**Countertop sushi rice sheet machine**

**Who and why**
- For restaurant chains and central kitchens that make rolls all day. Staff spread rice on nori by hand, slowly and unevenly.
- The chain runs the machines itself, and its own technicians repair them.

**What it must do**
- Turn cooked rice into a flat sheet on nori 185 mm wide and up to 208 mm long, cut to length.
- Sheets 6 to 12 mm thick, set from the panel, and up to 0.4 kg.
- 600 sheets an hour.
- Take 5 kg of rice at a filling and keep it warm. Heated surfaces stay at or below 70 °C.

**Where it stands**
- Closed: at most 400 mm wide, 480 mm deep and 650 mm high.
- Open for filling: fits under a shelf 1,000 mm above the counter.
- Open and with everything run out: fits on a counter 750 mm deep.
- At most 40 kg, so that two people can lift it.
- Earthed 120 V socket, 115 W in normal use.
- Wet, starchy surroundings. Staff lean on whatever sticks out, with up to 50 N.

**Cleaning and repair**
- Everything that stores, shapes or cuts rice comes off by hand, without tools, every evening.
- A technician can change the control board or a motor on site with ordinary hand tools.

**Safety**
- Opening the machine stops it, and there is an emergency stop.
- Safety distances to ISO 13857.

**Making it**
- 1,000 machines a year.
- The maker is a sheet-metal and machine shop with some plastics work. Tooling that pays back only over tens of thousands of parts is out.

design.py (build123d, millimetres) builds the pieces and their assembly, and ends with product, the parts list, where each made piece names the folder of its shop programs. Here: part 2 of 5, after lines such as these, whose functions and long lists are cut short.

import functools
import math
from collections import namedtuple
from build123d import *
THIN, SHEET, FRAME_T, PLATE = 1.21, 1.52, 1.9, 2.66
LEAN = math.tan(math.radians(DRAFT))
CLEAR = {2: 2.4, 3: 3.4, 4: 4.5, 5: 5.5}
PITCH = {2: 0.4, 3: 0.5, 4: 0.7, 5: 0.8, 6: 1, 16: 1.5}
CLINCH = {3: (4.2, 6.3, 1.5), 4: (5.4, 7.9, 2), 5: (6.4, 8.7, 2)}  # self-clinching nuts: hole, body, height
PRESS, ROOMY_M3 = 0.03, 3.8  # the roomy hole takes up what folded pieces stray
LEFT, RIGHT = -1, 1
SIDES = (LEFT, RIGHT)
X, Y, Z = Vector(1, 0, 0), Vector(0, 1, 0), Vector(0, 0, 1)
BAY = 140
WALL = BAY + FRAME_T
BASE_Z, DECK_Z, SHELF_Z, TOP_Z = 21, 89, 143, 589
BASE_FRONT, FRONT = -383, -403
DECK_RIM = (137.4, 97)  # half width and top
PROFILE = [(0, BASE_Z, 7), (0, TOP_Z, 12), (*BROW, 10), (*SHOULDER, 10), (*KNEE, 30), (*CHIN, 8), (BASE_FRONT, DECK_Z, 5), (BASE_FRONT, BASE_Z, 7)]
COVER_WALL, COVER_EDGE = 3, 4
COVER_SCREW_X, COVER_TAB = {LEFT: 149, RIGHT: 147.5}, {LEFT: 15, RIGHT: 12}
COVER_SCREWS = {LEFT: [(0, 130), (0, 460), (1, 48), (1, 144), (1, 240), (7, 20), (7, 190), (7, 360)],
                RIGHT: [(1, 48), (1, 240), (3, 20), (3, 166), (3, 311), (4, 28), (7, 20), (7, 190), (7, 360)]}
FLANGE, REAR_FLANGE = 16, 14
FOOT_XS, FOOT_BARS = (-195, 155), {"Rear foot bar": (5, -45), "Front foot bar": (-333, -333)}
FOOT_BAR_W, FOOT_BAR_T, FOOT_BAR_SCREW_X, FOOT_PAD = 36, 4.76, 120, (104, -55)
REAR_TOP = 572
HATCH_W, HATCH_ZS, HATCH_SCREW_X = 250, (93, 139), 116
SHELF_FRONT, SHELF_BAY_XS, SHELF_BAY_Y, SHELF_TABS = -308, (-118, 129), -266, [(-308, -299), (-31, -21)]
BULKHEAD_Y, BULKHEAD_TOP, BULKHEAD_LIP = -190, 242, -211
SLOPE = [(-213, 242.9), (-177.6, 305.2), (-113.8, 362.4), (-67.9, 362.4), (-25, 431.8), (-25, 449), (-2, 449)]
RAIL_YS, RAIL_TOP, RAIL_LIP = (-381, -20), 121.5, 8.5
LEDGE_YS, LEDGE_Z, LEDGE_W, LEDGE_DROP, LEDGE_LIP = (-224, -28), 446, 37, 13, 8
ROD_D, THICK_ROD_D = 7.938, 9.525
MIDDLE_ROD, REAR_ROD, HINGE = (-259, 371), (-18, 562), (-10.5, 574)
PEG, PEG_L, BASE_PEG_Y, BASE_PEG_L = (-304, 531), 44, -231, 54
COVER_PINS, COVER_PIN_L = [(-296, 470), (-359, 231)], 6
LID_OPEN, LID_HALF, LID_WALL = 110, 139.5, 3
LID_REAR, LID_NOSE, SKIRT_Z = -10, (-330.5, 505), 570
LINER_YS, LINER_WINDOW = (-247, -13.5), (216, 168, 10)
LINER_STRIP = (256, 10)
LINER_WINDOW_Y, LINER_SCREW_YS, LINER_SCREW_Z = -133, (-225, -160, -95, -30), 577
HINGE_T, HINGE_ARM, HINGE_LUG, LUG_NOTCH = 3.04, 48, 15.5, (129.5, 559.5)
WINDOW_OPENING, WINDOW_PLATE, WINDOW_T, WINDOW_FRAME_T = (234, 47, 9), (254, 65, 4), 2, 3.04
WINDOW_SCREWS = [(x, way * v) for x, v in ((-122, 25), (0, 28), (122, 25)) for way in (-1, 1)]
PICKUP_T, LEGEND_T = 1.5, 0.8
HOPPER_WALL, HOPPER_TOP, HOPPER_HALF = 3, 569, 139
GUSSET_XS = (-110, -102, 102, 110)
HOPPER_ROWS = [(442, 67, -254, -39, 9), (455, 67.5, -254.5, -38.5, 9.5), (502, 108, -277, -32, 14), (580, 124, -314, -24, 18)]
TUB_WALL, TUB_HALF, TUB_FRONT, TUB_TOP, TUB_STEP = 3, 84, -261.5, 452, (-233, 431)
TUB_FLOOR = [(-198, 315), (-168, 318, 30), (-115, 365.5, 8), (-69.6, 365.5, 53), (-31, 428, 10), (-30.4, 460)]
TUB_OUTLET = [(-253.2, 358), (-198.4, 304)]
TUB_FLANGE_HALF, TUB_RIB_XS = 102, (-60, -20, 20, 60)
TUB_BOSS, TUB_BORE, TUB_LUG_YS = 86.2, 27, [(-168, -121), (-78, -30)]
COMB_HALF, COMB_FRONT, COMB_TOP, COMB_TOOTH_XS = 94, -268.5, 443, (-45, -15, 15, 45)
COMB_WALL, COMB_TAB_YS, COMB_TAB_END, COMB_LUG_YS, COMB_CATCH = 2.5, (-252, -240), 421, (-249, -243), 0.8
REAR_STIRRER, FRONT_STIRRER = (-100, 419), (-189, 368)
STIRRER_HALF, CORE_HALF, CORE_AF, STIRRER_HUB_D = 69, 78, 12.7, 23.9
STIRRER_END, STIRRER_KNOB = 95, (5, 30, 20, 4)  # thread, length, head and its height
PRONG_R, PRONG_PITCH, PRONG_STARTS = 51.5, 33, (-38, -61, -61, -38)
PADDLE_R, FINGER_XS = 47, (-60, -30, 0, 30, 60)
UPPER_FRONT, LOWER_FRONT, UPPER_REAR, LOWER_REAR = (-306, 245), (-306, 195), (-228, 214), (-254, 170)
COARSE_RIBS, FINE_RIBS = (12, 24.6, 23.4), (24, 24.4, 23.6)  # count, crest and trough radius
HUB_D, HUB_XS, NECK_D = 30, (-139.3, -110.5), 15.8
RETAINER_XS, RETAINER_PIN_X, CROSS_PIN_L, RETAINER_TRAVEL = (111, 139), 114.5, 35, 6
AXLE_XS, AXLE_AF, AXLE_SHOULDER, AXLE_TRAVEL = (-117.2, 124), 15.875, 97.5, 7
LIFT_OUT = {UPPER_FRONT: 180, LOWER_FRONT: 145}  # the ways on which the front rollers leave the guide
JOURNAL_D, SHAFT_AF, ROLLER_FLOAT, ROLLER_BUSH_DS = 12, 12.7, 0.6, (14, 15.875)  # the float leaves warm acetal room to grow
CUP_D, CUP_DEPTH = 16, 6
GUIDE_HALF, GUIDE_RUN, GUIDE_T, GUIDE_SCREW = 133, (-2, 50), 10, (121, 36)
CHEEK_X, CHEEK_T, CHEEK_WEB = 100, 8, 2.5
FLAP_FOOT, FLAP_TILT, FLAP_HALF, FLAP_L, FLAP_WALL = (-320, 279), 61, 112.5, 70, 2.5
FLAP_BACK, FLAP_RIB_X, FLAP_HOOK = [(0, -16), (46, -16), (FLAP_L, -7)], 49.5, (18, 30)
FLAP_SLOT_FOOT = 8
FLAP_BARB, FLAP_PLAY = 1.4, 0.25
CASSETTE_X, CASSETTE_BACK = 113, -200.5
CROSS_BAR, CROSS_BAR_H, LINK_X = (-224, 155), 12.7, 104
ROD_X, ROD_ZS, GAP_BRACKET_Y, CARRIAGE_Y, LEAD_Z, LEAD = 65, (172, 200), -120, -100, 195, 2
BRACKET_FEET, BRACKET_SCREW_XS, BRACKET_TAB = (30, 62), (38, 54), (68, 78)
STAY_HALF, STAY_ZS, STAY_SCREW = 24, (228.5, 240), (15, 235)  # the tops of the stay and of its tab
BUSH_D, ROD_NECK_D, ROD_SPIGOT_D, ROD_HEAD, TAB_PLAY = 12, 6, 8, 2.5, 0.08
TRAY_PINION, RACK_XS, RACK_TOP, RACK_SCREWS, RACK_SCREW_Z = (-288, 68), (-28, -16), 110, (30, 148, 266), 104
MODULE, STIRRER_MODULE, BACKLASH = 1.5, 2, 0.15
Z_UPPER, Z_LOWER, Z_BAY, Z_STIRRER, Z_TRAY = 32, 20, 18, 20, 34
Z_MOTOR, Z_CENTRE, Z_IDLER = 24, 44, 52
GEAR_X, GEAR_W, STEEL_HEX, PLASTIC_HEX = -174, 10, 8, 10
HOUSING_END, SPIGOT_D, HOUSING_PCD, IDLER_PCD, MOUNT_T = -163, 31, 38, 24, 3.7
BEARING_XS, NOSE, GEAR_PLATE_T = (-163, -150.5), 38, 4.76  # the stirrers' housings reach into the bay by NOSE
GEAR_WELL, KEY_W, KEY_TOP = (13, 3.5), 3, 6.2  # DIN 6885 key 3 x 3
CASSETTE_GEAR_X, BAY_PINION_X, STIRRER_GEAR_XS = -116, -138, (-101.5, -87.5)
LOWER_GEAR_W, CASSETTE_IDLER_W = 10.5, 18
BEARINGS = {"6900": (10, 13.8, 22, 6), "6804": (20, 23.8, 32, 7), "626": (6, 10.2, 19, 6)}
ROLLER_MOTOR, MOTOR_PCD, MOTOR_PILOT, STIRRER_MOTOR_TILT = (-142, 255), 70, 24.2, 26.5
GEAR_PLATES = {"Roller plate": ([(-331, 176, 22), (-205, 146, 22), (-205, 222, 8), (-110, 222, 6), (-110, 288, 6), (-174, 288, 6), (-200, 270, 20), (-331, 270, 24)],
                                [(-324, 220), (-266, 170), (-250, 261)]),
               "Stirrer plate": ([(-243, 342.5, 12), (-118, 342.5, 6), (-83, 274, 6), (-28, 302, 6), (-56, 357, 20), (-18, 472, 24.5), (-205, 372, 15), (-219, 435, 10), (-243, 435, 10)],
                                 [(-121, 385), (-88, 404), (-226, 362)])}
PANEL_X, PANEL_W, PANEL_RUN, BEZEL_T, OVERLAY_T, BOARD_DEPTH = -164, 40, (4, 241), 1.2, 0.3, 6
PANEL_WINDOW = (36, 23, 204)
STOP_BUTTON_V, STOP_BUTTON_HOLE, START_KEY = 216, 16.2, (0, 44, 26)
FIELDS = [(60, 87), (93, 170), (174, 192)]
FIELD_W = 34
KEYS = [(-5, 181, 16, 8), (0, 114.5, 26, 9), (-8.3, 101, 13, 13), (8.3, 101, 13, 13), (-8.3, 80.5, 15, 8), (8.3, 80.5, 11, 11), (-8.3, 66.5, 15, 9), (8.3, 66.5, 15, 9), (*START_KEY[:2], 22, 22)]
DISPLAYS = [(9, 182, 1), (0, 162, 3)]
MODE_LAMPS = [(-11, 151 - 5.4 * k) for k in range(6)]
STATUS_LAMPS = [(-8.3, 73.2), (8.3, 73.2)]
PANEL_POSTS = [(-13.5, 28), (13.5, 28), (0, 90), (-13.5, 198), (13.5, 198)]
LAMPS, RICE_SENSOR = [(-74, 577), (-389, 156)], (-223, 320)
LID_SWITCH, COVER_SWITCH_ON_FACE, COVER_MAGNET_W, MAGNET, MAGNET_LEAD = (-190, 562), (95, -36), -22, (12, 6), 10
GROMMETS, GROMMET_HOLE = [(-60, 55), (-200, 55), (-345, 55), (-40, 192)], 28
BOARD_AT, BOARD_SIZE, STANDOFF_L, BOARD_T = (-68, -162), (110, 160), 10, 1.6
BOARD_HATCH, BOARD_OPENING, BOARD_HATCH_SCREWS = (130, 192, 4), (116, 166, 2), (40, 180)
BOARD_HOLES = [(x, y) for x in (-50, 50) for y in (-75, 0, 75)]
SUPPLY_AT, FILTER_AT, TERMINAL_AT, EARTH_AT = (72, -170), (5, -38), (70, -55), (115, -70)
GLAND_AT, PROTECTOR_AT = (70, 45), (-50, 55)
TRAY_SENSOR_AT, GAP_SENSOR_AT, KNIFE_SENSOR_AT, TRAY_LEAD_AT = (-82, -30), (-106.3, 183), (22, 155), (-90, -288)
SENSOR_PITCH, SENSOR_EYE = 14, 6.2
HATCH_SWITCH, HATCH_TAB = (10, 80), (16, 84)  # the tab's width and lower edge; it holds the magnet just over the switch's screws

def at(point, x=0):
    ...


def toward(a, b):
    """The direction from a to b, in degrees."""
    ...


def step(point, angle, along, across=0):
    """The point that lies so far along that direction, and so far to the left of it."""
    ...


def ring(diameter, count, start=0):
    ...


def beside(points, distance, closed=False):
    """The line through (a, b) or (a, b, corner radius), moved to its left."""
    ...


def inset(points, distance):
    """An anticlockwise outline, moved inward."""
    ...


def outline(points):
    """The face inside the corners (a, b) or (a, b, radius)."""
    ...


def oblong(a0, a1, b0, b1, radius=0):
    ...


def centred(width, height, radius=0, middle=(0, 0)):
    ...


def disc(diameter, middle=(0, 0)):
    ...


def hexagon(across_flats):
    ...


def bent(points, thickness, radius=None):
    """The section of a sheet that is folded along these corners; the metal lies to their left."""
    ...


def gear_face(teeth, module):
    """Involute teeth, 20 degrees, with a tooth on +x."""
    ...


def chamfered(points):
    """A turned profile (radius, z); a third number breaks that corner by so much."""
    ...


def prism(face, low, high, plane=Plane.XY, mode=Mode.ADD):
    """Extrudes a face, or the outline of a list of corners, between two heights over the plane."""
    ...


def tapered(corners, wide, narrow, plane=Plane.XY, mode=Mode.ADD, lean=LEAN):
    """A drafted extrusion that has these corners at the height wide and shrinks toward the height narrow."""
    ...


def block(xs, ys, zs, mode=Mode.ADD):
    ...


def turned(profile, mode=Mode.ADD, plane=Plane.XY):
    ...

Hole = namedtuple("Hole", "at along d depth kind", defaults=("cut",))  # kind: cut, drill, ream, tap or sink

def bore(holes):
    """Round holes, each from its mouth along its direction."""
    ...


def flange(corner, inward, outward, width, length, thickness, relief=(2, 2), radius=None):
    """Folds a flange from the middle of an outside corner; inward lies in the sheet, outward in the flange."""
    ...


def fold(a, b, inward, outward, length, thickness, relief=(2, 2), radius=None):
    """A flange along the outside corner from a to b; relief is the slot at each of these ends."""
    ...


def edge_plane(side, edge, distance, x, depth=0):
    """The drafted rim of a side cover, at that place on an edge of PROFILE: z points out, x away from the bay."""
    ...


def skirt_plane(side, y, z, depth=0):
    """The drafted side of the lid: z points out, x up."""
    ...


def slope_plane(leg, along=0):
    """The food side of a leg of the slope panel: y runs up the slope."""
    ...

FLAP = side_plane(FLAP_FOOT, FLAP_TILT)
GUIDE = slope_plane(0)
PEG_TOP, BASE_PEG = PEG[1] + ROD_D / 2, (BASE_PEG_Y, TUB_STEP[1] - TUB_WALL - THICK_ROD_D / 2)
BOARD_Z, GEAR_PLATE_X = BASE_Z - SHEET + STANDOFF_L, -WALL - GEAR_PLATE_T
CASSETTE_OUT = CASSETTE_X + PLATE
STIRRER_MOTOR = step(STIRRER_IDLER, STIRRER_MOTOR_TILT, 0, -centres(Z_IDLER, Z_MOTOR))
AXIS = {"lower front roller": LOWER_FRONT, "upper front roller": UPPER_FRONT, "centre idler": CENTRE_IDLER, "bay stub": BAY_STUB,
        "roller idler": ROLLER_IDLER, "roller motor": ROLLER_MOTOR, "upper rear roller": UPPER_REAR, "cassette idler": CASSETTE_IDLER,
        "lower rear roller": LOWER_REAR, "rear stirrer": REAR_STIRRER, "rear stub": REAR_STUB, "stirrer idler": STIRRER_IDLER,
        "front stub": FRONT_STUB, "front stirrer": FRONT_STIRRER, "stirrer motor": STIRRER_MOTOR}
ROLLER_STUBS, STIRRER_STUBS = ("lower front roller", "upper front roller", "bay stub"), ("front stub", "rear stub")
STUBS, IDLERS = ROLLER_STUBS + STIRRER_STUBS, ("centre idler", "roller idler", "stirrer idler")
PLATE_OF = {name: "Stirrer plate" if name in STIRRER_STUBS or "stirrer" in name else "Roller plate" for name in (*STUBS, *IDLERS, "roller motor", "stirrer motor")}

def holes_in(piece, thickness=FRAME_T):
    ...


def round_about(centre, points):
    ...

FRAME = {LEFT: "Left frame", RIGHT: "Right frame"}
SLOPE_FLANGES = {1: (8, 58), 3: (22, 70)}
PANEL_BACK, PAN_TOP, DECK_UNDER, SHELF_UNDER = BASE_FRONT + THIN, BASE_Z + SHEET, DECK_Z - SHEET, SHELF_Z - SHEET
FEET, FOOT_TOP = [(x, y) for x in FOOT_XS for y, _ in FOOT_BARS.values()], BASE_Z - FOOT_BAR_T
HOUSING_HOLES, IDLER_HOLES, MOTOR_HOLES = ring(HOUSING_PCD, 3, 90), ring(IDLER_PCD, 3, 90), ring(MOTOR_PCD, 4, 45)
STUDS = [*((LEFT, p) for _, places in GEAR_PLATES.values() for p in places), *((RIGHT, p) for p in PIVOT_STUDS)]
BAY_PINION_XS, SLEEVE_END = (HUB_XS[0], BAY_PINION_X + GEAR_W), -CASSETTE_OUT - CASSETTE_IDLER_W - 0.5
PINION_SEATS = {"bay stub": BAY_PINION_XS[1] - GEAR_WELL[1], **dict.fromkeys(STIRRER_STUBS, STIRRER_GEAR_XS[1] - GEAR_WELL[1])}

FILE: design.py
def make_lid_liner():
    top, low = TOP_Z - LID_WALL, SKIRT_Z + 1
    corner = lambda side, z: (skirt_plane(side, 0, z, LID_WALL).origin.X, z)
    with BuildPart() as liner:
        prism(bent([corner(RIGHT, low), corner(RIGHT, top), corner(LEFT, top), corner(LEFT, low)], SHEET), -LINER_YS[1], -LINER_YS[0], Plane.XZ)
        for side in SIDES:
            ear = skirt_plane(side, *HINGE, LID_WALL)
            prism([(u, -side * v, r) for u, v, r in ((-7, 7, 7), (7, 7, 7), (7, -14, 0), (-3, -14, 0), (-7, -6, 4))], -SHEET, 0, ear)
            bore(Hole(skirt_plane(side, *p, LID_WALL).origin, -ear.z_dir, d, SHEET + 0.5) for p, d in ((HINGE, ROD_D + 0.8), (LAMPS[0], 6.5)))
        prism(centred(*LINER_WINDOW, (0, LINER_WINDOW_Y)), top - 5, top + 1, mode=Mode.SUBTRACT)
        bore(holes_in("Lid liner"))
    return liner.part


def make_liner_strip():
    """Stiffens the liner along the hinge."""
    with BuildPart() as strip:
        prism(centred(*LINER_STRIP, 1), 0, THIN)
    return strip.part


def hinge_plane(side):
    """The middle of a hinge plate, on the hinge's axis: x to the rear, y up."""
    skirt = skirt_plane(side, *HINGE, LID_WALL + SHEET + HINGE_T / 2)
    return Plane(skirt.origin, x_dir=Y, z_dir=skirt.z_dir * side)


HINGE_THREAD = Hole((*tuple(hinge_plane(RIGHT).to_local_coords(holes_in("Hinge plate")[-1].at))[:2], HINGE_T / 2), -Z, 3, HINGE_T + 0.1, "tap")


def make_hinge_plate():
    """The lug's lower edge lands on the rear rod when the lid is open."""
    lug = toward(HINGE, REAR_ROD) + math.degrees(math.asin(ROD_D / 2 / math.dist(HINGE, REAR_ROD))) + LID_OPEN
    with BuildPart() as plate:
        prism([(-HINGE_ARM, -3, 2), (0, -3), (0, 0), step((0, 0), lug, HINGE_LUG), (*step((0, 0), lug, HINGE_LUG, 6), 2), (0, 8.5, 8), (-HINGE_ARM, 8.5, 2)], -HINGE_T / 2, HINGE_T / 2)
        prism(disc(15), -HINGE_T / 2, HINGE_T / 2)
        bore([Hole((0, 0, HINGE_T / 2), -Z, ROD_D + 0.35, HINGE_T + 0.1), HINGE_THREAD])
    return plate.part


def make_window():
    with BuildPart() as pane:
        prism(centred(*WINDOW_PLATE), 0, WINDOW_T)
        bore(Hole((*p, 0), Z, CLEAR[3], WINDOW_T) for p in WINDOW_SCREWS)
    return pane.part


WINDOW_FRAME_HOLES = [Hole((*p, 0), Z, 3, WINDOW_FRAME_T, "tap") for p in WINDOW_SCREWS]


def make_window_frame():
    with BuildPart() as frame:
        prism(centred(*WINDOW_PLATE), 0, WINDOW_FRAME_T)
        prism(centred(*WINDOW_OPENING), 0, WINDOW_FRAME_T, mode=Mode.SUBTRACT)
        bore(WINDOW_FRAME_HOLES)
    return frame.part


# ================================================================ hopper, hopper base and comb
def hopper_sections(grown, past=0):
    rows = [(HOPPER_ROWS[0][0] - past, *HOPPER_ROWS[0][1:]), *HOPPER_ROWS[1:-1], (HOPPER_ROWS[-1][0] + past / 10, *HOPPER_ROWS[-1][1:])]
    return [Plane.XY.offset(z) * outline(inset(oblong(-half, half, front, rear, radius), -grown)) for z, half, front, rear, radius in rows]


def hopper_rim(depth=0):
    """The top of the rim, from the front lip to the rear."""
    lip = PEG_TOP + HOPPER_WALL
    return beside([(-330, lip), (-295, lip, 4), (-264, HOPPER_TOP, 12), (0, HOPPER_TOP)], -depth)


def make_hopper():
    plan = [(-124.5, -307, 6), (124.5, -307, 6), (HOPPER_HALF, -234, 40), (HOPPER_HALF, -15, 25), (-HOPPER_HALF, -15, 25), (-HOPPER_HALF, -234, 40)]
    with BuildPart() as hopper:
        prism(hopper_rim() + hopper_rim(HOPPER_WALL)[::-1], -BAY, BAY, Plane.YZ)
        tapered(plan, HOPPER_TOP + 1, PEG_TOP - 1, mode=Mode.INTERSECT)
        loft(hopper_sections(HOPPER_WALL), ruled=True)
        for x in GUSSET_XS:  # behind the pegs, these keep the rear rim on its rod
            tapered(oblong(x - 1, x + 1, PEG[0] + ROD_D / 2 + 0.2, -284), PEG_TOP + 1, PEG[1] - 5)
        prism(hopper_rim() + [(0, 600), (-330, 600)], -BAY, BAY, Plane.YZ, Mode.SUBTRACT)
        loft(hopper_sections(0, past=1), ruled=True, mode=Mode.SUBTRACT)
        fillet(min(hopper_mouth(hopper.part), key=lambda w: w.length).edges(), 4.5)
    return hopper.part


def hopper_mouth(hopper):
    """The two edges of the rim's top."""
    rim = outline(hopper_rim(-0.1) + hopper_rim(0.1)[::-1])
    top = [f for f in hopper.faces() if all(rim.is_inside((v.Y, v.Z, 0), 0.01) for v in f.vertices())]
    return Wire.combine([e for f in top for e in f.edges() if sum(e in g.edges() for g in top) == 1])


@functools.cache
def tub_body(depth):
    """The hopper base as a solid, so far under its skin. Below the skin it runs out at the top and the outlet."""
    floor = beside(TUB_FLOOR, depth - TUB_WALL)
    (front, high), (rear, low) = TUB_OUTLET
    step_z, under = MIDDLE_ROD[1] + THICK_ROD_D / 2 + 0.8 + depth, 4 * depth / TUB_WALL
    outlet = [(front - 0.4 + depth, step_z), (front + depth, high - under - depth), (rear - depth / 30, low - under)]
    lip = [] if depth == TUB_WALL else [(rear + TUB_WALL - depth, low - under)]
    floor[0] = (rear + 0.4 + TUB_WALL - depth, floor[0][1] + (TUB_WALL - depth) / 10)
    with BuildPart() as body:
        tapered(inset(oblong(-TUB_HALF, TUB_HALF, TUB_FRONT, 0, 9), depth), TUB_TOP + 2 * bool(depth), 295)
        prism([(-280, 460), (-280, step_z), *outlet, *lip, *floor], -BAY, BAY, Plane.YZ, Mode.INTERSECT)
    return body.part


TUB_RISER = [(-290, TUB_STEP[1]), (TUB_STEP[0] + 0.4, TUB_STEP[1]), (TUB_STEP[0] + 0.85, TUB_TOP)]


def make_hopper_base():
    step_y, step_z = TUB_STEP
    rod_top = MIDDLE_ROD[1] + THICK_ROD_D / 2
    with BuildPart() as tub:
        add(tub_body(0))
        prism(oblong(-TUB_FLANGE_HALF, TUB_FLANGE_HALF, step_y, -10, 1), TUB_TOP - TUB_WALL, TUB_TOP)
        tapered(oblong(-TUB_FLANGE_HALF, TUB_FLANGE_HALF, step_y, step_y + 3.4, 1), TUB_TOP - TUB_WALL, step_z - TUB_WALL)
        prism([*TUB_RISER, (TUB_RISER[0][0], TUB_TOP)], -BAY, BAY, Plane.YZ, Mode.SUBTRACT)
        prism([(-COMB_HALF, COMB_FRONT, 6), (COMB_HALF, COMB_FRONT, 6), (COMB_HALF, step_y + 1), (-COMB_HALF, step_y + 1)], step_z - TUB_WALL, step_z)
        for side in SIDES:  # a notch for each of the comb's tabs, with a lug for its window
            tab, (front, rear) = COMB_HALF - COMB_WALL, COMB_TAB_YS
            block((side * (tab - 0.2), side * TUB_FLANGE_HALF), (front - 0.4, rear + 0.4), (step_z - TUB_WALL, step_z), Mode.SUBTRACT)
            block((side * (tab - 1), side * (tab + COMB_CATCH)), (COMB_LUG_YS[0] + 0.3, COMB_LUG_YS[1] - 0.3), (step_z - TUB_WALL, step_z))
        for x in TUB_RIB_XS:
            tapered(oblong(x - 1.3, x + 1.3, COMB_FRONT + 0.5, TUB_FRONT + 4), step_z - 1, rod_top - 6, lean=0.6 * LEAN)
        tapered(oblong(-70, 70, MIDDLE_ROD[0] - 5.1, MIDDLE_ROD[0] + 5.1), rod_top - 8, rod_top, mode=Mode.SUBTRACT)
        for centre in (FRONT_STIRRER, REAR_STIRRER):
            prism(disc(TUB_BORE + 6.5, centre), -TUB_BOSS, TUB_BOSS, Plane.YZ)
        for side in SIDES:
            for run in TUB_LUG_YS:  # these locate the base between the ledges
                tapered(oblong(*sorted((side * (TUB_FLANGE_HALF - 2.2), side * (TUB_FLANGE_HALF - 0.2))), *run), TUB_TOP - TUB_WALL + 0.5, LEDGE_Z - 3)
        add(tub_body(TUB_WALL), mode=Mode.SUBTRACT)
        bore(Hole(at(centre, -BAY), X, TUB_BORE, 2 * BAY) for centre in (FRONT_STIRRER, REAR_STIRRER))
    return tub.part


COMB_APRON = [(-259, COMB_TOP - 1), (-253.5, 433, 4), (-251, 410, 4), (-236, 397)]
COMB_CAP = oblong(-COMB_HALF, COMB_HALF, COMB_FRONT, TUB_STEP[0] - 0.5, 6)
COMB_TIP, APRON_PLAN = step(COMB_APRON[-1], toward(*COMB_APRON[-2:]), 27), oblong(-66.3, 66.3, -270, -205)


def comb_opening(rear):
    half = [(74, -258.5, 7), (74, -247, 3), (79, -244, 3), (79, rear)]
    return half + [(-p[0], *p[1:]) for p in half[::-1]]


def comb_tab_cuts():
    """The window of a tab, and the slit on each side of it."""
    (front, rear), seat = COMB_TAB_YS, TUB_STEP[1]
    return [oblong(*COMB_LUG_YS, seat - TUB_WALL - 0.15, seat + 0.5), *(oblong(y, y + 1.5, seat - 1, COMB_TOP - COMB_WALL) for y in (front - 1.5, rear))]


def make_comb():
    rear, seat = TUB_STEP[0] - 0.5, TUB_STEP[1]
    tab = [(COMB_HALF, seat), (COMB_HALF - 0.2, COMB_TAB_END), (COMB_HALF - 1.3, COMB_TAB_END), (COMB_HALF - COMB_WALL + 0.07, COMB_TAB_END + 3), (COMB_HALF - COMB_WALL, seat)]
    with BuildPart() as comb:
        tapered(COMB_CAP, seat, COMB_TOP)
        fillet(comb.edges().group_by(Axis.Z)[-1], 2)
        tapered(inset(COMB_CAP, COMB_WALL), seat - 1, COMB_TOP - COMB_WALL, mode=Mode.SUBTRACT)
        tapered(inset(comb_opening(rear - 3), -2.4), COMB_TOP - 1, COMB_TOP + 6)
        tapered(inset(comb_opening(-200), -0.2), COMB_TOP + 7, 370, mode=Mode.SUBTRACT)
        for side in SIDES:
            prism([(side * x, z) for x, z in tab], -COMB_TAB_YS[1], -COMB_TAB_YS[0], Plane.XZ)
            for corners in comb_tab_cuts():
                prism(corners, *sorted((side * (COMB_HALF - 4), side * BAY)), Plane.YZ, Mode.SUBTRACT)
        add(comb_apron())
        with Locations([(x, 0, 0) for x in COMB_TOOTH_XS]):
            add(comb_tooth())
    return comb.part


@functools.cache
def comb_apron():
    with BuildPart() as apron:
        prism(COMB_APRON + beside(COMB_APRON, -2.5)[::-1], -BAY, BAY, Plane.YZ)
        tapered(APRON_PLAN, 370, COMB_TOP + 1, mode=Mode.INTERSECT)
    return apron.part


@functools.cache
def comb_tooth():
    root = step(COMB_APRON[-2], toward(*COMB_APRON[-2:]), 3)
    with BuildPart() as tooth:
        prism([root, (root[0] + 0.5, 396), step(COMB_TIP, -92, 2.5), COMB_TIP], -2, 2, Plane.YZ)
        tapered(oblong(-1.2, 1.2, -270, -200), 410, 370, mode=Mode.INTERSECT, lean=0.6 * LEAN)
    return tooth.part


# ================================================================ stirrers: z is the shaft, the mould opens along y
def make_rear_stirrer():
    with BuildPart() as stirrer:
        turned([(0, -STIRRER_HALF), (10.5, 0.2 - STIRRER_HALF), (10.5, STIRRER_HALF - 0.2), (0, STIRRER_HALF)])
        for row, start in enumerate(PRONG_STARTS):
            way = Vector(*step((0, 0), 90 + 90 * row, 1))
            for k in range(4):
                root = Plane((0, 0, start + k * PRONG_PITCH), x_dir=Z.cross(way), z_dir=way)
                tapers = ((7, 11, 5), (PRONG_R - 2, 6, 3), (PRONG_R, 3, 1.6))
                loft([root.offset(r) * Face(Wire(Edge.make_ellipse(w / 2, t / 2))) for r, w, t in tapers], ruled=True)
        prism(hexagon(CORE_AF), -CORE_HALF, CORE_HALF, mode=Mode.SUBTRACT)
    return stirrer.part


PADDLE_OFFSET, PADDLE_T = 9.8, 3


def make_front_stirrer():
    with BuildPart() as stirrer:
        prism([step((0, 0), a, PADDLE_OFFSET - 0.1, 0.8 - PADDLE_OFFSET) for a in range(0, 360, 90)], -STIRRER_HALF, STIRRER_HALF)
        for angle in range(0, 360, 90):
            way = Vector(*step((0, 0), angle, 1))
            blade = Plane(Z.cross(way) * (PADDLE_T / 2 - PADDLE_OFFSET), x_dir=Z, z_dir=way)
            tapered(centred(2 * STIRRER_HALF, PADDLE_T + 0.8), -PADDLE_OFFSET + 1, 20, blade, lean=0.6 * LEAN)
            for x in FINGER_XS:
                loft([blade.offset(19) * outline(centred(10, PADDLE_T, 0, (x, 0))), blade.offset(PADDLE_R) * outline(centred(6, PADDLE_T - 0.8, 0, (x, 0)))], ruled=True)
        turned([(0, -STIRRER_HALF), (60, 2.4 - STIRRER_HALF), (60, STIRRER_HALF - 2.4), (0, STIRRER_HALF)], Mode.INTERSECT)
        prism(hexagon(CORE_AF), -CORE_HALF, CORE_HALF, mode=Mode.SUBTRACT)
    return stirrer.part


# ================================================================ rice guide
def make_guide_plate():
    """Its food face is z = 0; ribs and bosses stand on the slope panel."""
    plan = oblong(-GUIDE_HALF, GUIDE_HALF, *GUIDE_RUN, 4)
    webs = [-GUIDE_HALF + 1.5, *range(-100, 101, 40), GUIDE_HALF - 1.5]
    with BuildPart() as plate:
        tapered(plan, 0, -GUIDE_T)
        for a, b in zip(webs, webs[1:]):
            tapered(oblong(a + 0.8, b - 0.8, GUIDE_RUN[0] + 2.3, GUIDE_RUN[1] - 2.3, 1.7), -GUIDE_T, -2.5, mode=Mode.SUBTRACT)
        for side in SIDES:
            post = Plane((side * GUIDE_SCREW[0], GUIDE_SCREW[1], 0))
            turned([(0, -GUIDE_T), (4.3, -GUIDE_T), (4.5, -1), (0, -1)], plane=post)
            turned([(0, -GUIDE_T), (2.4, -GUIDE_T), (2.25, 0), (0, 0)], Mode.SUBTRACT, post)
    return plate.part


def on_plane(plane, v, w):
    return tuple(plane.from_local_coords((0, v, w)))[1:]


def cheek_outline():
    """Anticlockwise: up the guide plate, over the ear, down the flap, and round the roller journals."""
    plate = [on_plane(GUIDE, v, GUIDE_T) for v in GUIDE_RUN]
    flap = [on_plane(FLAP, *p) for p in FLAP_BACK[::-1]]
    return [*plate, (-208, 306), (-238, 306), (-238, 338, 4), (-274, 338, 4), *flap, (-311, 262, 4), (-311, 254.5), (-296, 254.5), (-296, 235.5),
            (-313, 235.5, 3), (-319, 216.5, 4), (-303, 204.8), (-296, 204.8), (-296, 184), (-290, 169.5), (-268, 169.5), (-268, 179), (-243, 179, 4), (-243, 227)]


def cheek(side):
    inner, web, outer = (side * (CHEEK_X + t) for t in (0, CHEEK_WEB, CHEEK_T))
    floor = FLAP_BACK[0][1]
    hook = Plane(FLAP.origin, x_dir=FLAP.z_dir, z_dir=FLAP.y_dir)
    catch = floor + FLAP_WALL + 0.1
    with BuildPart() as part:
        tapered(cheek_outline(), inner, outer, Plane.YZ, lean=0.6 * LEAN)
        tapered(inset(cheek_outline(), 2), outer, web, Plane.YZ, Mode.SUBTRACT)
        prism([(floor - 1, inner), (floor + 10, inner), (floor + 10, web - side / 2), (catch + 1, web + side * FLAP_BARB), (catch, web + side * FLAP_BARB), (catch, web), (floor - 1, web)], *FLAP_HOOK, hook)
        if side == RIGHT:  # room for the retainers, when they are pulled back and lifted out
            for centre, way in LIFT_OUT.items():
                tapered(slot(centre, step(centre, way, HUB_D), HUB_D + 1.2), outer + 1, RETAINER_XS[0] - RETAINER_TRAVEL, Plane.YZ, Mode.SUBTRACT)
    return part.part


def make_left_cheek():
    return cheek(LEFT)


def make_right_cheek():
    return cheek(RIGHT)


def flap_floor(depth):
    back = [(-5, FLAP_BACK[0][1]), FLAP_BACK[1], step(FLAP_BACK[2], toward(*FLAP_BACK[1:]), 5)]
    return beside(back, depth)


def flap_slot(side):
    return oblong(*sorted((side * (CHEEK_X - FLAP_BARB - 0.1), side * (CHEEK_X + CHEEK_WEB + FLAP_PLAY))), FLAP_SLOT_FOOT, FLAP_HOOK[1] + 0.3)


@functools.cache
def flap_bays():
    webs = (1.75 - FLAP_HALF, -FLAP_RIB_X, FLAP_RIB_X, FLAP_HALF - 1.75)
    with BuildPart() as bays:
        for a, b in zip(webs, webs[1:]):
            tapered(oblong(a + 0.65, b - 0.65, FLAP_WALL - 0.1, FLAP_L - FLAP_WALL + 0.1, 1.5), 1, -18)
        prism(flap_floor(FLAP_WALL) + [(80, 5), (-5, 5)], -BAY, BAY, Plane.YZ, Mode.INTERSECT)
    return bays.part


def make_flap():
    """Its rim is z = 0."""
    with BuildPart() as flap:
        tapered(oblong(-FLAP_HALF, FLAP_HALF, 0, FLAP_L, 3), 0, -18)
        prism(flap_floor(0) + [(80, 5), (-5, 5)], -BAY, BAY, Plane.YZ, Mode.INTERSECT)
        for side in SIDES:  # these ribs stand between the cheeks, so that a push from the side frees no hook
            tapered(oblong(*sorted((side * (CHEEK_X - FLAP_PLAY - 1.8), side * (CHEEK_X - FLAP_PLAY + 0.1))), FLAP_BACK[1][0], FLAP_L - 2), FLAP_BACK[2][1], FLAP_BACK[1][1] - 2)
        add(flap_bays(), mode=Mode.SUBTRACT)
        for side in SIDES:
            tapered(oblong(side * 92 - 0.8, side * 92 + 0.8, 1.2, FLAP_BACK[1][0]), -14.5, -11)
            prism(flap_slot(side), -20, -12, mode=Mode.SUBTRACT)
    return flap.part


# ================================================================ control panel: z = 0 is the face of the left cover
def field_faces(play):
    return [outline(inset(oblong(-FIELD_W / 2, FIELD_W / 2, *run, 4), play)) for run in FIELDS] + [disc(START_KEY[2] - 2 * play, START_KEY[:2])]


PANEL_FACE = oblong(-PANEL_W / 2, PANEL_W / 2, *PANEL_RUN, PANEL_W / 2)


def make_overlay():
    """A closed film, stuck on the bezel all round; keys are pressed and digits read through it."""
    with BuildPart() as film:
        prism(outline(PANEL_FACE) - disc(STOP_BUTTON_HOLE, (0, STOP_BUTTON_V)), 0, OVERLAY_T)
    return film.part


def make_bezel():
    with BuildPart() as bezel:
        prism(PANEL_FACE, 0, BEZEL_T)
        for face in field_faces(0) + [disc(STOP_BUTTON_HOLE, (0, STOP_BUTTON_V))]:
            prism(face, 0, BEZEL_T, mode=Mode.SUBTRACT)
        for post in PANEL_POSTS:
            turned([(0, 0), (0, -0.3), (0.85, -0.3), (0.9, -BOARD_DEPTH), (2.25, -BOARD_DEPTH), (2.35, 0)], plane=Plane(origin=post))
    return bezel.part


def display_size(digits):
    return 7.5 * digits, 10


def make_keymat():
    width, low, high = PANEL_WINDOW
    plan = oblong(0.3 - width / 2, width / 2 - 0.3, low + 1, high - 1, 3)
    with BuildPart() as mat:
        prism(plan, -BOARD_DEPTH, 0)
        prism(inset(plan, 1.2), -BOARD_DEPTH, -0.8, mode=Mode.SUBTRACT)
        for face in field_faces(0.2):
            prism(face, 0, BEZEL_T / 2)
        for u, v, w, h in KEYS:
            prism(centred(w, h, h / 2, (u, v)), 0, BEZEL_T)
        for u, v, digits in DISPLAYS:
            prism(inset(centred(*display_size(digits), 0, (u, v)), -0.3), -2, 3, mode=Mode.SUBTRACT)
        bore([*(Hole((*p, -2), Z, 2, 5) for p in MODE_LAMPS + STATUS_LAMPS), *(Hole((*p, -2), Z, 4.9, 2) for p in PANEL_POSTS)])
    return mat.part


def make_legend_plate():
    half = FIELD_W / 2
    with BuildPart() as plate:
        prism([(-half, -21, 3), (half, -21, 3), (half, 21, half), (-half, 21, half)], 0, LEGEND_T)
        bore([Hole((0, 0, 0), Z, STOP_BUTTON_HOLE, 1)])
    return plate.part

# ================================================================ chassis
def frame_holes(side):
    across = lambda p, d, kind="cut": Hole(at(p, side * BAY), X * side, d, FRAME_T + 0.1, kind)
    holes = holes_in(FRAME[side]) + [across(p, 4.2) for p in COVER_PINS] + [across(p, 4, "drill") for its_side, p in STUDS if its_side == side]
    if side == RIGHT:
        return holes + [across(p, CUP_D + 0.3) for p in (UPPER_FRONT, LOWER_FRONT)]
    return [*holes, *(across(AXIS[name], SPIGOT_D + 0.1) for name in STUBS), *(across(p, MOTOR_PILOT) for p in (ROLLER_MOTOR, STIRRER_MOTOR)),
            *(across(p, GROMMET_HOLE) for p in GROMMETS), *(across(p, 8.3) for p in LAMPS), across(RICE_SENSOR, SENSOR_EYE)]


def side_frame(side):
    with BuildPart() as frame:
        prism(inset(PROFILE, COVER_WALL + 0.3), *sorted((side * BAY, side * WALL)), Plane.YZ)
        for edge, distance in COVER_SCREWS[side]:
            rim = edge_plane(side, edge, distance, BAY, COVER_WALL)
            flange(rim.origin, -Vector(0, rim.z_dir.Y, rim.z_dir.Z).normalized(), rim.x_dir, FLANGE, COVER_TAB[side], FRAME_T)
        for front, rear in SHELF_TABS:  # the shelf's tabs stand on the floors of these slots
            block((side * BAY, side * WALL), (front - TAB_PLAY, rear + TAB_PLAY), (SHELF_UNDER, SHELF_UNDER + FRAME_T), Mode.SUBTRACT)
        bore(frame_holes(side))
    return frame.part


def make_left_frame():
    return side_frame(LEFT)


def make_right_frame():
    return side_frame(RIGHT)


def gear_plate_holes(name):
    sizes = {**dict.fromkeys(STUBS, (SPIGOT_D + 0.1, "cut")), **dict.fromkeys(IDLERS, (8, "ream"))}
    holes = [(AXIS[axis], *sizes.get(axis, (MOTOR_PILOT, "cut"))) for axis, plate in PLATE_OF.items() if plate == name] + [(p, CLEAR[4], "cut") for p in GEAR_PLATES[name][1]]
    return holes_in(name) + [Hole(at(p, GEAR_PLATE_X), X, d, GEAR_PLATE_T + 0.1, kind) for p, d, kind in holes]


def gear_plate(name):
    """Carries a gear train on the dry side of the left wall"""
    with BuildPart() as plate:
        prism(GEAR_PLATES[name][0], GEAR_PLATE_X, -WALL, Plane.YZ)
        bore(gear_plate_holes(name))
    return plate.part


def make_roller_plate():
    return gear_plate("Roller plate")


def make_stirrer_plate():
    return gear_plate("Stirrer plate")


REAR_GAP, FLANGE_END = -SHEET - 0.2, -20


def base_sheet(z, way):
    """Pan or deck: its outer face at z, flanges at the sides and the front."""
    block((-BAY, BAY), (PANEL_BACK, REAR_GAP), (z, z + way * SHEET))
    for side in SIDES:
        fold((side * BAY, PANEL_BACK + 6, z), (side * BAY, FLANGE_END, z), -X * side, Z * way, FLANGE, SHEET, (7, 20))
    fold((4.6 - BAY, PANEL_BACK, z), (BAY - 4.6, PANEL_BACK, z), Y, Z * way, FLANGE + 1, SHEET, (5, 5))


STANDOFFS = round_about(BOARD_AT, BOARD_HOLES)
BOARD_HATCH_HOLES = [*holes_in("Board hatch"), *(Hole((*p, BASE_Z), -Z, CLINCH[3][0], 2, "drill") for p in STANDOFFS)]
PAN_HOLES = [*holes_in("Base pan"), Hole((*EARTH_AT, BASE_Z), Z, 4, 2, "drill")]
DRAIN = Hole((sum(RACK_XS) / 2, TRAY_PINION[0], BASE_Z), Z, 8, 5)


def make_base_pan():
    with BuildPart() as pan:
        base_sheet(BASE_Z, 1)
        for k in range(7):  # air slots in front of the supply
            prism(centred(44, 4, 2, (SUPPLY_AT[0], -262 - 8 * k)), BASE_Z - 1, PAN_TOP + 1, mode=Mode.SUBTRACT)
        prism(centred(*BOARD_OPENING, BOARD_AT), BASE_Z - 1, PAN_TOP + 1, mode=Mode.SUBTRACT)
        bore(PAN_HOLES + [DRAIN])
    return pan.part


def make_board_hatch():
    """The main board drops out of the floor on it"""
    with BuildPart() as hatch:
        prism(centred(*BOARD_HATCH, BOARD_AT), BASE_Z - SHEET, BASE_Z)
        bore(BOARD_HATCH_HOLES)
    return hatch.part


def foot_bar(name):
    """Carries two feet beyond the base pan, clear of its screws, air slots and hatch."""
    y, (pad_x, pad_y) = FOOT_BARS[name][0], FOOT_PAD
    with BuildPart() as bar:
        prism(slot((FOOT_XS[0], y), (FOOT_XS[1], y), FOOT_BAR_W), FOOT_TOP, BASE_Z)
        if name == "Rear foot bar":  # pads reach forward to where flanges stiffen the pan
            for side in SIDES:
                block((side * pad_x, side * BAY), (pad_y, y), (FOOT_TOP, BASE_Z))
        bore(holes_in(name))
    return bar.part


def make_front_foot_bar():
    return foot_bar("Front foot bar")


def make_rear_foot_bar():
    return foot_bar("Rear foot bar")


def make_deck():
    """The floor of the wet bay. Its seams at the walls and along the rear rim are filled with food-grade silicone; what drips past the pinion leaves by the drain."""
    half, top = DECK_RIM
    with BuildPart() as deck:
        base_sheet(DECK_Z, -1)
        block((-half, half), (FLANGE_END + 2, REAR_GAP), (DECK_UNDER, DECK_Z))
        fold((-half, REAR_GAP, DECK_UNDER), (half, REAR_GAP, DECK_UNDER), -Y, Z, top - DECK_UNDER, SHEET)
        prism(oblong(RACK_XS[0] - 3, RACK_XS[1] + 3, TRAY_PINION[0] - 21, TRAY_PINION[0] + 21, 1), DECK_UNDER - 1, DECK_Z + 1, mode=Mode.SUBTRACT)
        bore([*holes_in("Deck"), Hole((*TRAY_SENSOR_AT, DECK_Z), -Z, SENSOR_EYE, 2), Hole((*TRAY_LEAD_AT, DECK_Z), -Z, 8, 2)])
    return deck.part


def make_shelf():
    with BuildPart() as shelf:
        block((-BAY, BAY), (SHELF_FRONT, REAR_GAP), (SHELF_UNDER, SHELF_Z))
        prism(oblong(*SHELF_BAY_XS, SHELF_FRONT - 10, SHELF_BAY_Y, 3), SHELF_UNDER - 1, SHELF_Z + 1, mode=Mode.SUBTRACT)
        for side in SIDES:
            fold((side * BAY, SHELF_TABS[0][1] + 2, SHELF_UNDER), (side * BAY, SHELF_TABS[1][0] - 2, SHELF_UNDER), -X * side, Z, FLANGE, SHEET)
            block((side * (BAY - 3.5), side * BAY), (SHELF_TABS[1][1], 0), (SHELF_UNDER, SHELF_Z), Mode.SUBTRACT)
            for run in SHELF_TABS:
                block((side * BAY, side * WALL), run, (SHELF_UNDER, SHELF_Z))
            block((side * (BRACKET_TAB[0] - TAB_PLAY), side * (BRACKET_TAB[1] + TAB_PLAY)), (GAP_BRACKET_Y - TAB_PLAY, GAP_BRACKET_Y + PLATE + TAB_PLAY), (SHELF_UNDER, SHELF_Z), Mode.SUBTRACT)
        bore(holes_in("Shelf"))
    return shelf.part


GUIDE_RODS = [(side * ROD_X, z) for z in ROD_ZS for side in SIDES]
BULKHEAD_BUSHES = [*GUIDE_RODS, (0, CROSS_BAR[1])]
BULKHEAD_HOLES = [*holes_in("Bulkhead"), *(Hole((x, BULKHEAD_Y, z), Y, BUSH_D, 3, "ream") for x, z in BULKHEAD_BUSHES)]


def make_bulkhead():
    under = BULKHEAD_TOP - SHEET
    with BuildPart() as bulkhead:
        prism(bent([(BULKHEAD_LIP, under), (BULKHEAD_Y, under), (BULKHEAD_Y, SHELF_Z)], SHEET), -BAY, BAY, Plane.YZ)
        for side in SIDES:
            fold((side * BAY, BULKHEAD_Y, 161), (side * BAY, BULKHEAD_Y, STAY_ZS[0]), -X * side, Y, FLANGE, SHEET, (19, 2))
        bore(BULKHEAD_HOLES)
    return bulkhead.part


def make_slope_panel():
    with BuildPart() as panel:
        prism(bent(SLOPE[::-1], SHEET), -BAY, BAY, Plane.YZ)
        for side in SIDES:
            for leg, run in SLOPE_FLANGES.items():
                face = slope_plane(leg)
                fold(*(face.from_local_coords((side * BAY, s, 0)) for s in run), -X * side, -face.z_dir, FLANGE, SHEET)
            block((side * (BAY - 3.5), side * (BAY + 1)), (-REAR_FLANGE - 0.5, 0), (440, 460), Mode.SUBTRACT)
        bore(holes_in("Slope panel"))
    return panel.part


def make_rear_panel():
    with BuildPart() as panel:
        block((-BAY, BAY), (-SHEET, 0), (BASE_Z, REAR_TOP))
        for side in SIDES:
            fold((side * BAY, 0, 40), (side * BAY, 0, 555), -X * side, -Y, REAR_FLANGE, SHEET)
            block((side * LUG_NOTCH[0], side * BAY), (-SHEET, 0), (LUG_NOTCH[1], REAR_TOP), Mode.SUBTRACT)
        prism(oblong(12 - HATCH_SCREW_X, HATCH_SCREW_X - 12, HATCH_ZS[0] + 4, HATCH_ZS[1] - 4, 4), -1, 3, Plane.XZ, Mode.SUBTRACT)
        for k in range(5):  # air slots of the base
            prism(centred(4, 30, 2, (-120 + 10 * k, 55)), -1, 3, Plane.XZ, Mode.SUBTRACT)
        bore([*holes_in("Rear panel"), Hole((GLAND_AT[0], 0, GLAND_AT[1]), -Y, 16.2, 2), Hole((PROTECTOR_AT[0], 0, PROTECTOR_AT[1]), -Y, 10.2, 2)])
    return panel.part


def make_hatch():
    with BuildPart() as hatch:
        prism(centred(HATCH_W, HATCH_ZS[1] - HATCH_ZS[0], 4), 0, THIN)
        tab = HATCH_SWITCH[0] + MAGNET_LEAD
        prism(oblong(tab - HATCH_TAB[0] / 2, tab + HATCH_TAB[0] / 2, 0, sum(HATCH_ZS) / 2 - HATCH_TAB[1], 4), 0, THIN)
        bore(Hole((side * HATCH_SCREW_X, 0, 0), Z, CLEAR[4], THIN) for side in SIDES)
    return hatch.part


def make_front_panel():
    with BuildPart() as panel:
        prism(oblong(0.4 - BAY, BAY - 0.4, BASE_Z, DECK_Z - 1, 1), -PANEL_BACK, -BASE_FRONT, Plane.XZ)
        bore(holes_in("Front panel"))
    return panel.part


def wall_angle(top_width, drop, length, corner):
    """An angle against the wall x = 0, its top at z = 0."""
    with BuildPart() as angle:
        prism(bent([(top_width, 0), (0, 0), (0, -drop)], SHEET), -length / 2, length / 2, Plane.XZ)
        prism([(-1, -length / 2), (top_width, -length / 2, corner), (top_width, length / 2, corner), (-1, length / 2)], -drop, 0, mode=Mode.INTERSECT)
    return angle.part


def make_rail():
    return wall_angle(RAIL_LIP, RAIL_TOP - DECK_Z - 0.5, RAIL_YS[1] - RAIL_YS[0], 4.5)


def make_ledge():
    return wall_angle(LEDGE_W, LEDGE_DROP, LEDGE_YS[1] - LEDGE_YS[0], 6)


def make_left_ledge():
    half = (LEDGE_YS[1] - LEDGE_YS[0]) / 2
    with BuildPart() as channel:
        prism(bent([(LEDGE_W, -LEDGE_LIP), (LEDGE_W, 0), (0, 0), (0, -LEDGE_DROP)], SHEET), -half, half, Plane.XZ)
    return channel.part


# ================================================================ rods and pins
def tapped_end(size, depth, z, way, plane=Plane.XY):
    """A blind thread in the end of a turned piece, with its tap drill three pitches deeper."""
    core, drilled = (size - PITCH[size]) / 2, depth + 3 * PITCH[size]
    profile = [(0, -1), (size / 2, -1), (size / 2, depth), (core, depth), (core, drilled), (0, drilled + 0.6 * core)]
    turned([(r, z + way * s) for r, s in profile], Mode.SUBTRACT, plane)


def bar_profile(diameter, length):
    return chamfered([(0, 0), (diameter / 2, 0, 0.4), (diameter / 2, length, 0.4), (0, length)])


# Rods with tapped ends: diameter, length, thread, ends tapped
RODS = {"Middle rod": (THICK_ROD_D, 2 * BAY, 4, 2), "Top rod": (ROD_D, 2 * BAY, 4, 2), "Hopper peg": (ROD_D, PEG_L, 4, 1), "Tie rod": (ROD_D, 2 * CASSETTE_X, 4, 2),
        "Base peg": (THICK_ROD_D, BASE_PEG_L, 5, 1)}
SPANNER_FLATS = {"Hopper peg": (7, 12.5, 20), "Base peg": (8, 16.5, 24)}  # across, from, to
ROD_THREAD, CORE_THREAD = 10, 14.5
ROD_THREADS = {4: ROD_THREAD, 5: 12}


def rod(name):
    diameter, length, thread, ends = RODS[name]
    with BuildPart() as bar:
        turned(bar_profile(diameter, length))
        for z, way in ((0, 1), (length, -1))[:ends]:
            tapped_end(thread, ROD_THREADS[thread], z, way)
        if name in SPANNER_FLATS:
            across, *run = SPANNER_FLATS[name]
            for side in SIDES:
                block((side * across / 2, side * diameter), (-diameter, diameter), run, Mode.SUBTRACT)
    return bar.part


def make_middle_rod():
    return rod("Middle rod")


def make_top_rod():
    return rod("Top rod")


def make_hopper_peg():
    return rod("Hopper peg")


def make_base_peg():
    """Carries the hopper base on the side where the stirrers' gears press it down. They turn one way only."""
    return rod("Base peg")


def make_tie_rod():
    return rod("Tie rod")


def sleeve_profile(inside, outside, low, high):
    return chamfered([(inside / 2, low), (outside / 2, low, 0.3), (outside / 2, high, 0.3), (inside / 2, high)])


def sleeve(profile):
    with BuildPart() as tube:
        turned(profile)
    return tube.part


def groove(diameter, low, high):
    turned(oblong(diameter / 2, 40, low, high), Mode.SUBTRACT)


COVER_PIN_STUD = 7
COVER_PIN = chamfered([(0, -COVER_PIN_STUD), (2, -COVER_PIN_STUD, 0.45), (2, 0), (THICK_ROD_D / 2, 0), (THICK_ROD_D / 2, COVER_PIN_L, 0.4), (0, COVER_PIN_L)])
COVER_PIN_RELIEF = (3.1, -1.3, 0)


def make_cover_pin():
    with BuildPart() as pin:
        turned(COVER_PIN)
        groove(*COVER_PIN_RELIEF)
    return pin.part


# ================================================================ bearing cartridge; z = 0 is the outer face of the gears
def gear_z(x):
    return x - GEAR_X


BEARING_D, BEARING_W, SEAL_W = *BEARINGS["6900"][2:], 4
MOUNT_ZS = (gear_z(GEAR_PLATE_X - MOUNT_T), gear_z(GEAR_PLATE_X))
SEAT_R, SHOULDER_R, BARREL_R, NOSE_R = (BEARING_D - 0.01) / 2, 9.8, 14.5, 13.5  # 22 K7
NOSES = {name: NOSE * (name in STIRRER_STUBS) for name in STUBS}


def shoulder_zs(nose):
    return gear_z(BEARING_XS[0]) + BEARING_W, gear_z(BEARING_XS[1]) + nose


def housing_profile(nose):
    """Seats of two 6900 bearings and of the seal; the spigot is bedded in the wall with food-grade sealant."""
    (outer, inner), spigot, wall = shoulder_zs(nose), SPIGOT_D / 2 - 0.05, gear_z(-BAY)
    mouth = [(spigot, wall), (NOSE_R, wall), (NOSE_R, wall + nose, 0.8)] if nose else [(spigot, wall, 0.4)]
    return chamfered([(SEAT_R, gear_z(HOUSING_END), 0.3), (BARREL_R, gear_z(HOUSING_END), 0.5), (BARREL_R, MOUNT_ZS[0]), (22.2, MOUNT_ZS[0], 0.4), (22.2, MOUNT_ZS[1], 0.4),
                      (spigot, MOUNT_ZS[1]), *mouth, (SEAT_R, wall + nose, 0.4), (SEAT_R, inner), (SHOULDER_R, inner), (SHOULDER_R, outer), (SEAT_R, outer)])


def mount_holes(places):
    return [Hole((*p, MOUNT_ZS[0]), Z, CLEAR[3], MOUNT_T + 0.1, "drill") for p in places]


def housing(nose):
    with BuildPart() as shell:
        turned(housing_profile(nose))
        bore(mount_holes(HOUSING_HOLES))
    return shell.part


def make_housing():
    return housing(0)


def make_long_housing():
    return housing(NOSE)


SLEEVES = {"Spacer": sleeve_profile(10.1, 12.7, *shoulder_zs(0)), "Long spacer": sleeve_profile(10.1, 12.7, *shoulder_zs(NOSE)),
           "Idler sleeve": sleeve_profile(5.2, JOURNAL_D - 0.05, 0, -CASSETTE_OUT - SLEEVE_END)}


def make_spacer():
    return sleeve(SLEEVES["Spacer"])


def make_long_spacer():
    return sleeve(SLEEVES["Long spacer"])


def make_idler_sleeve():
    return sleeve(SLEEVES["Idler sleeve"])


HEX_PLAY, SHORT, STUB_HEX_END = 0.04, 0.3, gear_z(HOUSING_END) + 0.2  # a shaft ends SHORT of the washer that clamps its gear
HUB_FLOOR = BAY_PINION_XS[1]
# The housing's nose, the inner hexagon, where that starts and ends, and whether its end is tapped
STUB_SHAFTS = {"Roller stub": (0, SHAFT_AF, gear_z(HUB_XS[0] - SHORT), gear_z(HUB_FLOOR), False),
               "Bay stub": (0, PLASTIC_HEX, gear_z(BAY_PINION_XS[0]), gear_z(PINION_SEATS["bay stub"] - SHORT), True),
               "Stirrer stub": (NOSE, PLASTIC_HEX, gear_z(STIRRER_GEAR_XS[0]), gear_z(PINION_SEATS["front stub"] - SHORT), True)}
# An O-ring grips the hub on its stub, which a hand pulls off for washing
GRIP_RING, GRIP_GROOVE = (10, 1.5), (10.3, gear_z(HUB_FLOOR) - 4, gear_z(HUB_FLOOR) - 2)


def stub_profile(name):
    nose, across_flats, start, end, _ = STUB_SHAFTS[name]
    collar, corner = shoulder_zs(nose)[1] + BEARING_W, round(hexagon(across_flats)[0][0], 1)
    head = [(6, start), (corner, start), (corner, end, 0.8)] if corner > 6 else [(6, end, 0.8)]
    return chamfered([(0, SHORT), (5.005, SHORT, 0.8), (5.005, collar), (6, collar, 0.4), *head, (0, end)])


def milled_hexagon(across_flats, low, high):
    prism(disc(60) - outline(hexagon(across_flats)), low, high, mode=Mode.SUBTRACT)


def stub(name):
    _, across_flats, start, end, tapped_inside = STUB_SHAFTS[name]
    with BuildPart() as shaft:
        turned(stub_profile(name))
        tapped_end(4, ROD_THREAD, SHORT, 1)
        if tapped_inside:
            tapped_end(4, ROD_THREAD, end, -1)
        else:
            groove(*GRIP_GROOVE)
        milled_hexagon(STEEL_HEX - HEX_PLAY, 0, STUB_HEX_END)
        milled_hexagon(across_flats - HEX_PLAY, start, end)
    return shaft.part


def make_roller_stub():
    return stub("Roller stub")


def make_bay_stub():
    return stub("Bay stub")


def make_stirrer_stub():
    return stub("Stirrer stub")


CLIP_GROOVE = (8, -1.3, -0.2)  # DIN 6799 8
IDLER_PIN = chamfered([(0, -3), (4.975, -3, 0.5), (4.975, GEAR_W + 0.2), (7, GEAR_W + 0.2, 0.3), (7, MOUNT_ZS[0]), (15.8, MOUNT_ZS[0], 0.4),
                       (15.8, MOUNT_ZS[1], 0.4), (3.98, MOUNT_ZS[1]), (3.98, gear_z(-WALL) - 0.5, 0.4), (0, gear_z(-WALL) - 0.5)])


def make_idler_pin():
    with BuildPart() as pin:
        turned(IDLER_PIN)
        groove(*CLIP_GROOVE)
        bore(mount_holes(IDLER_HOLES))
    return pin.part


# ================================================================ gears: teeth from z = 0 up; those behind the left cover are hardened and greased
# Teeth, module, face width, hub (diameter, top), bore, what drives it (hexagon, flat or key), well for a washer (diameter, depth)
Gear = namedtuple("Gear", "teeth module width hub bore drive well", defaults=(None, None))
STIRRER_GEAR_W, IDLER_BUSH = STIRRER_GEAR_XS[1] - STIRRER_GEAR_XS[0], (10.02, 14.03)
GEARS = {"Stub gear 32": Gear(Z_UPPER, MODULE, GEAR_W, (13, GEAR_W + 1), STEEL_HEX, "hexagon"),
         "Stub gear 20": Gear(Z_LOWER, MODULE, GEAR_W, (13, GEAR_W + 1), STEEL_HEX, "hexagon"),
         "Stub gear 18": Gear(Z_BAY, MODULE, GEAR_W, (13, GEAR_W + 1), STEEL_HEX, "hexagon"),
         "Motor pinion": Gear(Z_MOTOR, MODULE, GEAR_W, (22, 21), 10, "key"),
         "Centre idler": Gear(Z_CENTRE, MODULE, GEAR_W, None, IDLER_BUSH[1] - PRESS),
         "Idler": Gear(Z_IDLER, MODULE, GEAR_W, None, IDLER_BUSH[1] - PRESS),
         "Bay pinion": Gear(Z_BAY, MODULE, BAY_PINION_XS[1] - BAY_PINION_XS[0], None, PLASTIC_HEX, "hexagon", GEAR_WELL),
         "Upper roller gear": Gear(Z_UPPER, MODULE, CASSETTE_GEAR_X - BAY_PINION_X, None, PLASTIC_HEX, "hexagon", GEAR_WELL),
         "Lower roller gear": Gear(Z_LOWER, MODULE, LOWER_GEAR_W, None, PLASTIC_HEX, "hexagon", GEAR_WELL),
         "Cassette idler": Gear(Z_BAY, MODULE, CASSETTE_IDLER_W, None, JOURNAL_D + 0.03),
         "Stirrer drive gear": Gear(Z_STIRRER, STIRRER_MODULE, STIRRER_GEAR_W, None, PLASTIC_HEX, "hexagon", GEAR_WELL),
         "Stirrer gear": Gear(Z_STIRRER, STIRRER_MODULE, STIRRER_GEAR_W, (STIRRER_HUB_D, -STIRRER_HALF - STIRRER_GEAR_XS[0]), CORE_AF + 0.1, "hexagon"),
         "Tray pinion": Gear(Z_TRAY, MODULE, RACK_XS[1] - RACK_XS[0] - 0.5, (20, 21), 8, "flat")}
KEYWAY_TOP = KEY_TOP + 0.2
WEB_HOLES = {"Centre idler": (13, 37), "Idler": (17, 44)}  # six lightening holes: diameter, pitch circle


def gear_blank(name):
    g = GEARS[name]
    tip, hole = g.module * (g.teeth + 2) / 2, g.bore / 2 - 0.1 * (g.drive == "hexagon")
    top = g.hub[1] if g.hub else g.width
    hub = [(g.hub[0] / 2, g.width), (g.hub[0] / 2, top, 0.3)] if g.hub else []
    mouth = [(hole, g.well[1]), (g.well[0] / 2, g.well[1]), (g.well[0] / 2, 0)] if g.well else [(hole, 0, 0.3)]
    return chamfered([*mouth, (tip, 0, 0.4), (tip, g.width, 0.4), *hub, (hole, top, 0.3)])


def set_screw_hole(name):
    g = GEARS[name]
    return Hole((g.hub[0] / 2, 0, (g.width + g.hub[1]) / 2), -X, 4, g.hub[0] / 2 - 1, "tap")


def gear_holes(name):
    if name in WEB_HOLES:
        diameter, circle = WEB_HOLES[name]
        return [Hole((*p, 0), Z, diameter, GEAR_W + 0.5, "drill") for p in ring(circle, 6)]
    return [set_screw_hole(name)] if GEARS[name].drive in ("key", "flat") else []


def gear(name):
    g = GEARS[name]
    with BuildPart() as wheel:
        turned(gear_blank(name))
        prism(disc(g.module * (g.teeth + 6)) - gear_face(g.teeth, g.module), -1, g.width, mode=Mode.SUBTRACT)
        if g.drive == "hexagon":
            prism(hexagon(g.bore), -1, 50, mode=Mode.SUBTRACT)
        if g.drive == "key":
            block((0, KEYWAY_TOP), (-KEY_W / 2, KEY_W / 2), (-1, 50), Mode.SUBTRACT)
        if holes := gear_holes(name):
            bore(holes)
    return wheel.part


def make_stub_gear_32():
    return gear("Stub gear 32")


def make_stub_gear_20():
    return gear("Stub gear 20")


def make_stub_gear_18():
    return gear("Stub gear 18")


def make_motor_pinion():
    return gear("Motor pinion")


def make_centre_idler():
    return gear("Centre idler")


def make_idler():
    return gear("Idler")


def make_bay_pinion():
    return gear("Bay pinion")


def make_upper_roller_gear():
    return gear("Upper roller gear")


def make_lower_roller_gear():
    return gear("Lower roller gear")


def make_cassette_idler():
    return gear("Cassette idler")


def make_stirrer_drive_gear():
    return gear("Stirrer drive gear")


def make_stirrer_gear():
    return gear("Stirrer gear")


def make_tray_pinion():
    return gear("Tray pinion")


# The stirrer's right journal. With the two thumb screws undone, cap and gear pull off the hexagon core and the stirrer lifts out
STIRRER_CAP = chamfered([(CORE_AF / 2 - 0.05, STIRRER_HALF, 0.3), (STIRRER_HUB_D / 2, STIRRER_HALF, 0.5), (STIRRER_HUB_D / 2, -STIRRER_GEAR_XS[1]), (15, -STIRRER_GEAR_XS[1], 0.4),
                         (15, STIRRER_END, 0.8), (CORE_AF / 2 - 0.05, STIRRER_END, 0.3)])


def make_stirrer_cap():
    with BuildPart() as cap:
        turned(STIRRER_CAP)
        prism(hexagon(CORE_AF + 0.1), 0, BAY, mode=Mode.SUBTRACT)
    return cap.part


def make_stirrer_core():
    with BuildPart() as core:
        prism(hexagon(CORE_AF), -CORE_HALF, CORE_HALF)
        for side in SIDES:
            tapped_end(5, CORE_THREAD, side * CORE_HALF, -side)
    return core.part


# ================================================================ rollers: z is x of the machine
FLUTE_SHARE = 0.84  # of the pitch; the rest is the rib's crest


def flute_radius(count, crest, trough):
    along, across = step((0, 0), 180 * FLUTE_SHARE / count, crest)
    return (across**2 + (along - trough) ** 2) / (2 * (along - trough))


# A front roller rides on a hexagon axle. Pushed right by its cross pin, the axle leaves the hub; pulled left, the retainer leaves its cup; the roller then lifts out.
# Going back in, the axle's cone centres itself in the hub's funnel, and the spring drives it home as the hexagons come into line.
AXLE_R, SHAFT_R, HUB_PILOT, ROLLER_PLAY = hexagon(AXLE_AF)[0][0], hexagon(SHAFT_AF)[0][0], 12.5, 0.2
ROLLERS = {"Upper front roller": (COARSE_RIBS, AXLE_AF), "Lower front roller": (FINE_RIBS, AXLE_AF), "Upper rear roller": (COARSE_RIBS, SHAFT_AF), "Lower rear roller": (FINE_RIBS, SHAFT_AF)}
HUB = chamfered([(HUB_PILOT / 2, HUB_XS[0], 1), (HUB_D / 2, HUB_XS[0], 1), (HUB_D / 2, HUB_XS[1], 0.5), (NECK_D / 2, HUB_XS[1], 1.6), (NECK_D / 2, AXLE_XS[0]), (HUB_PILOT / 2, AXLE_XS[0])])
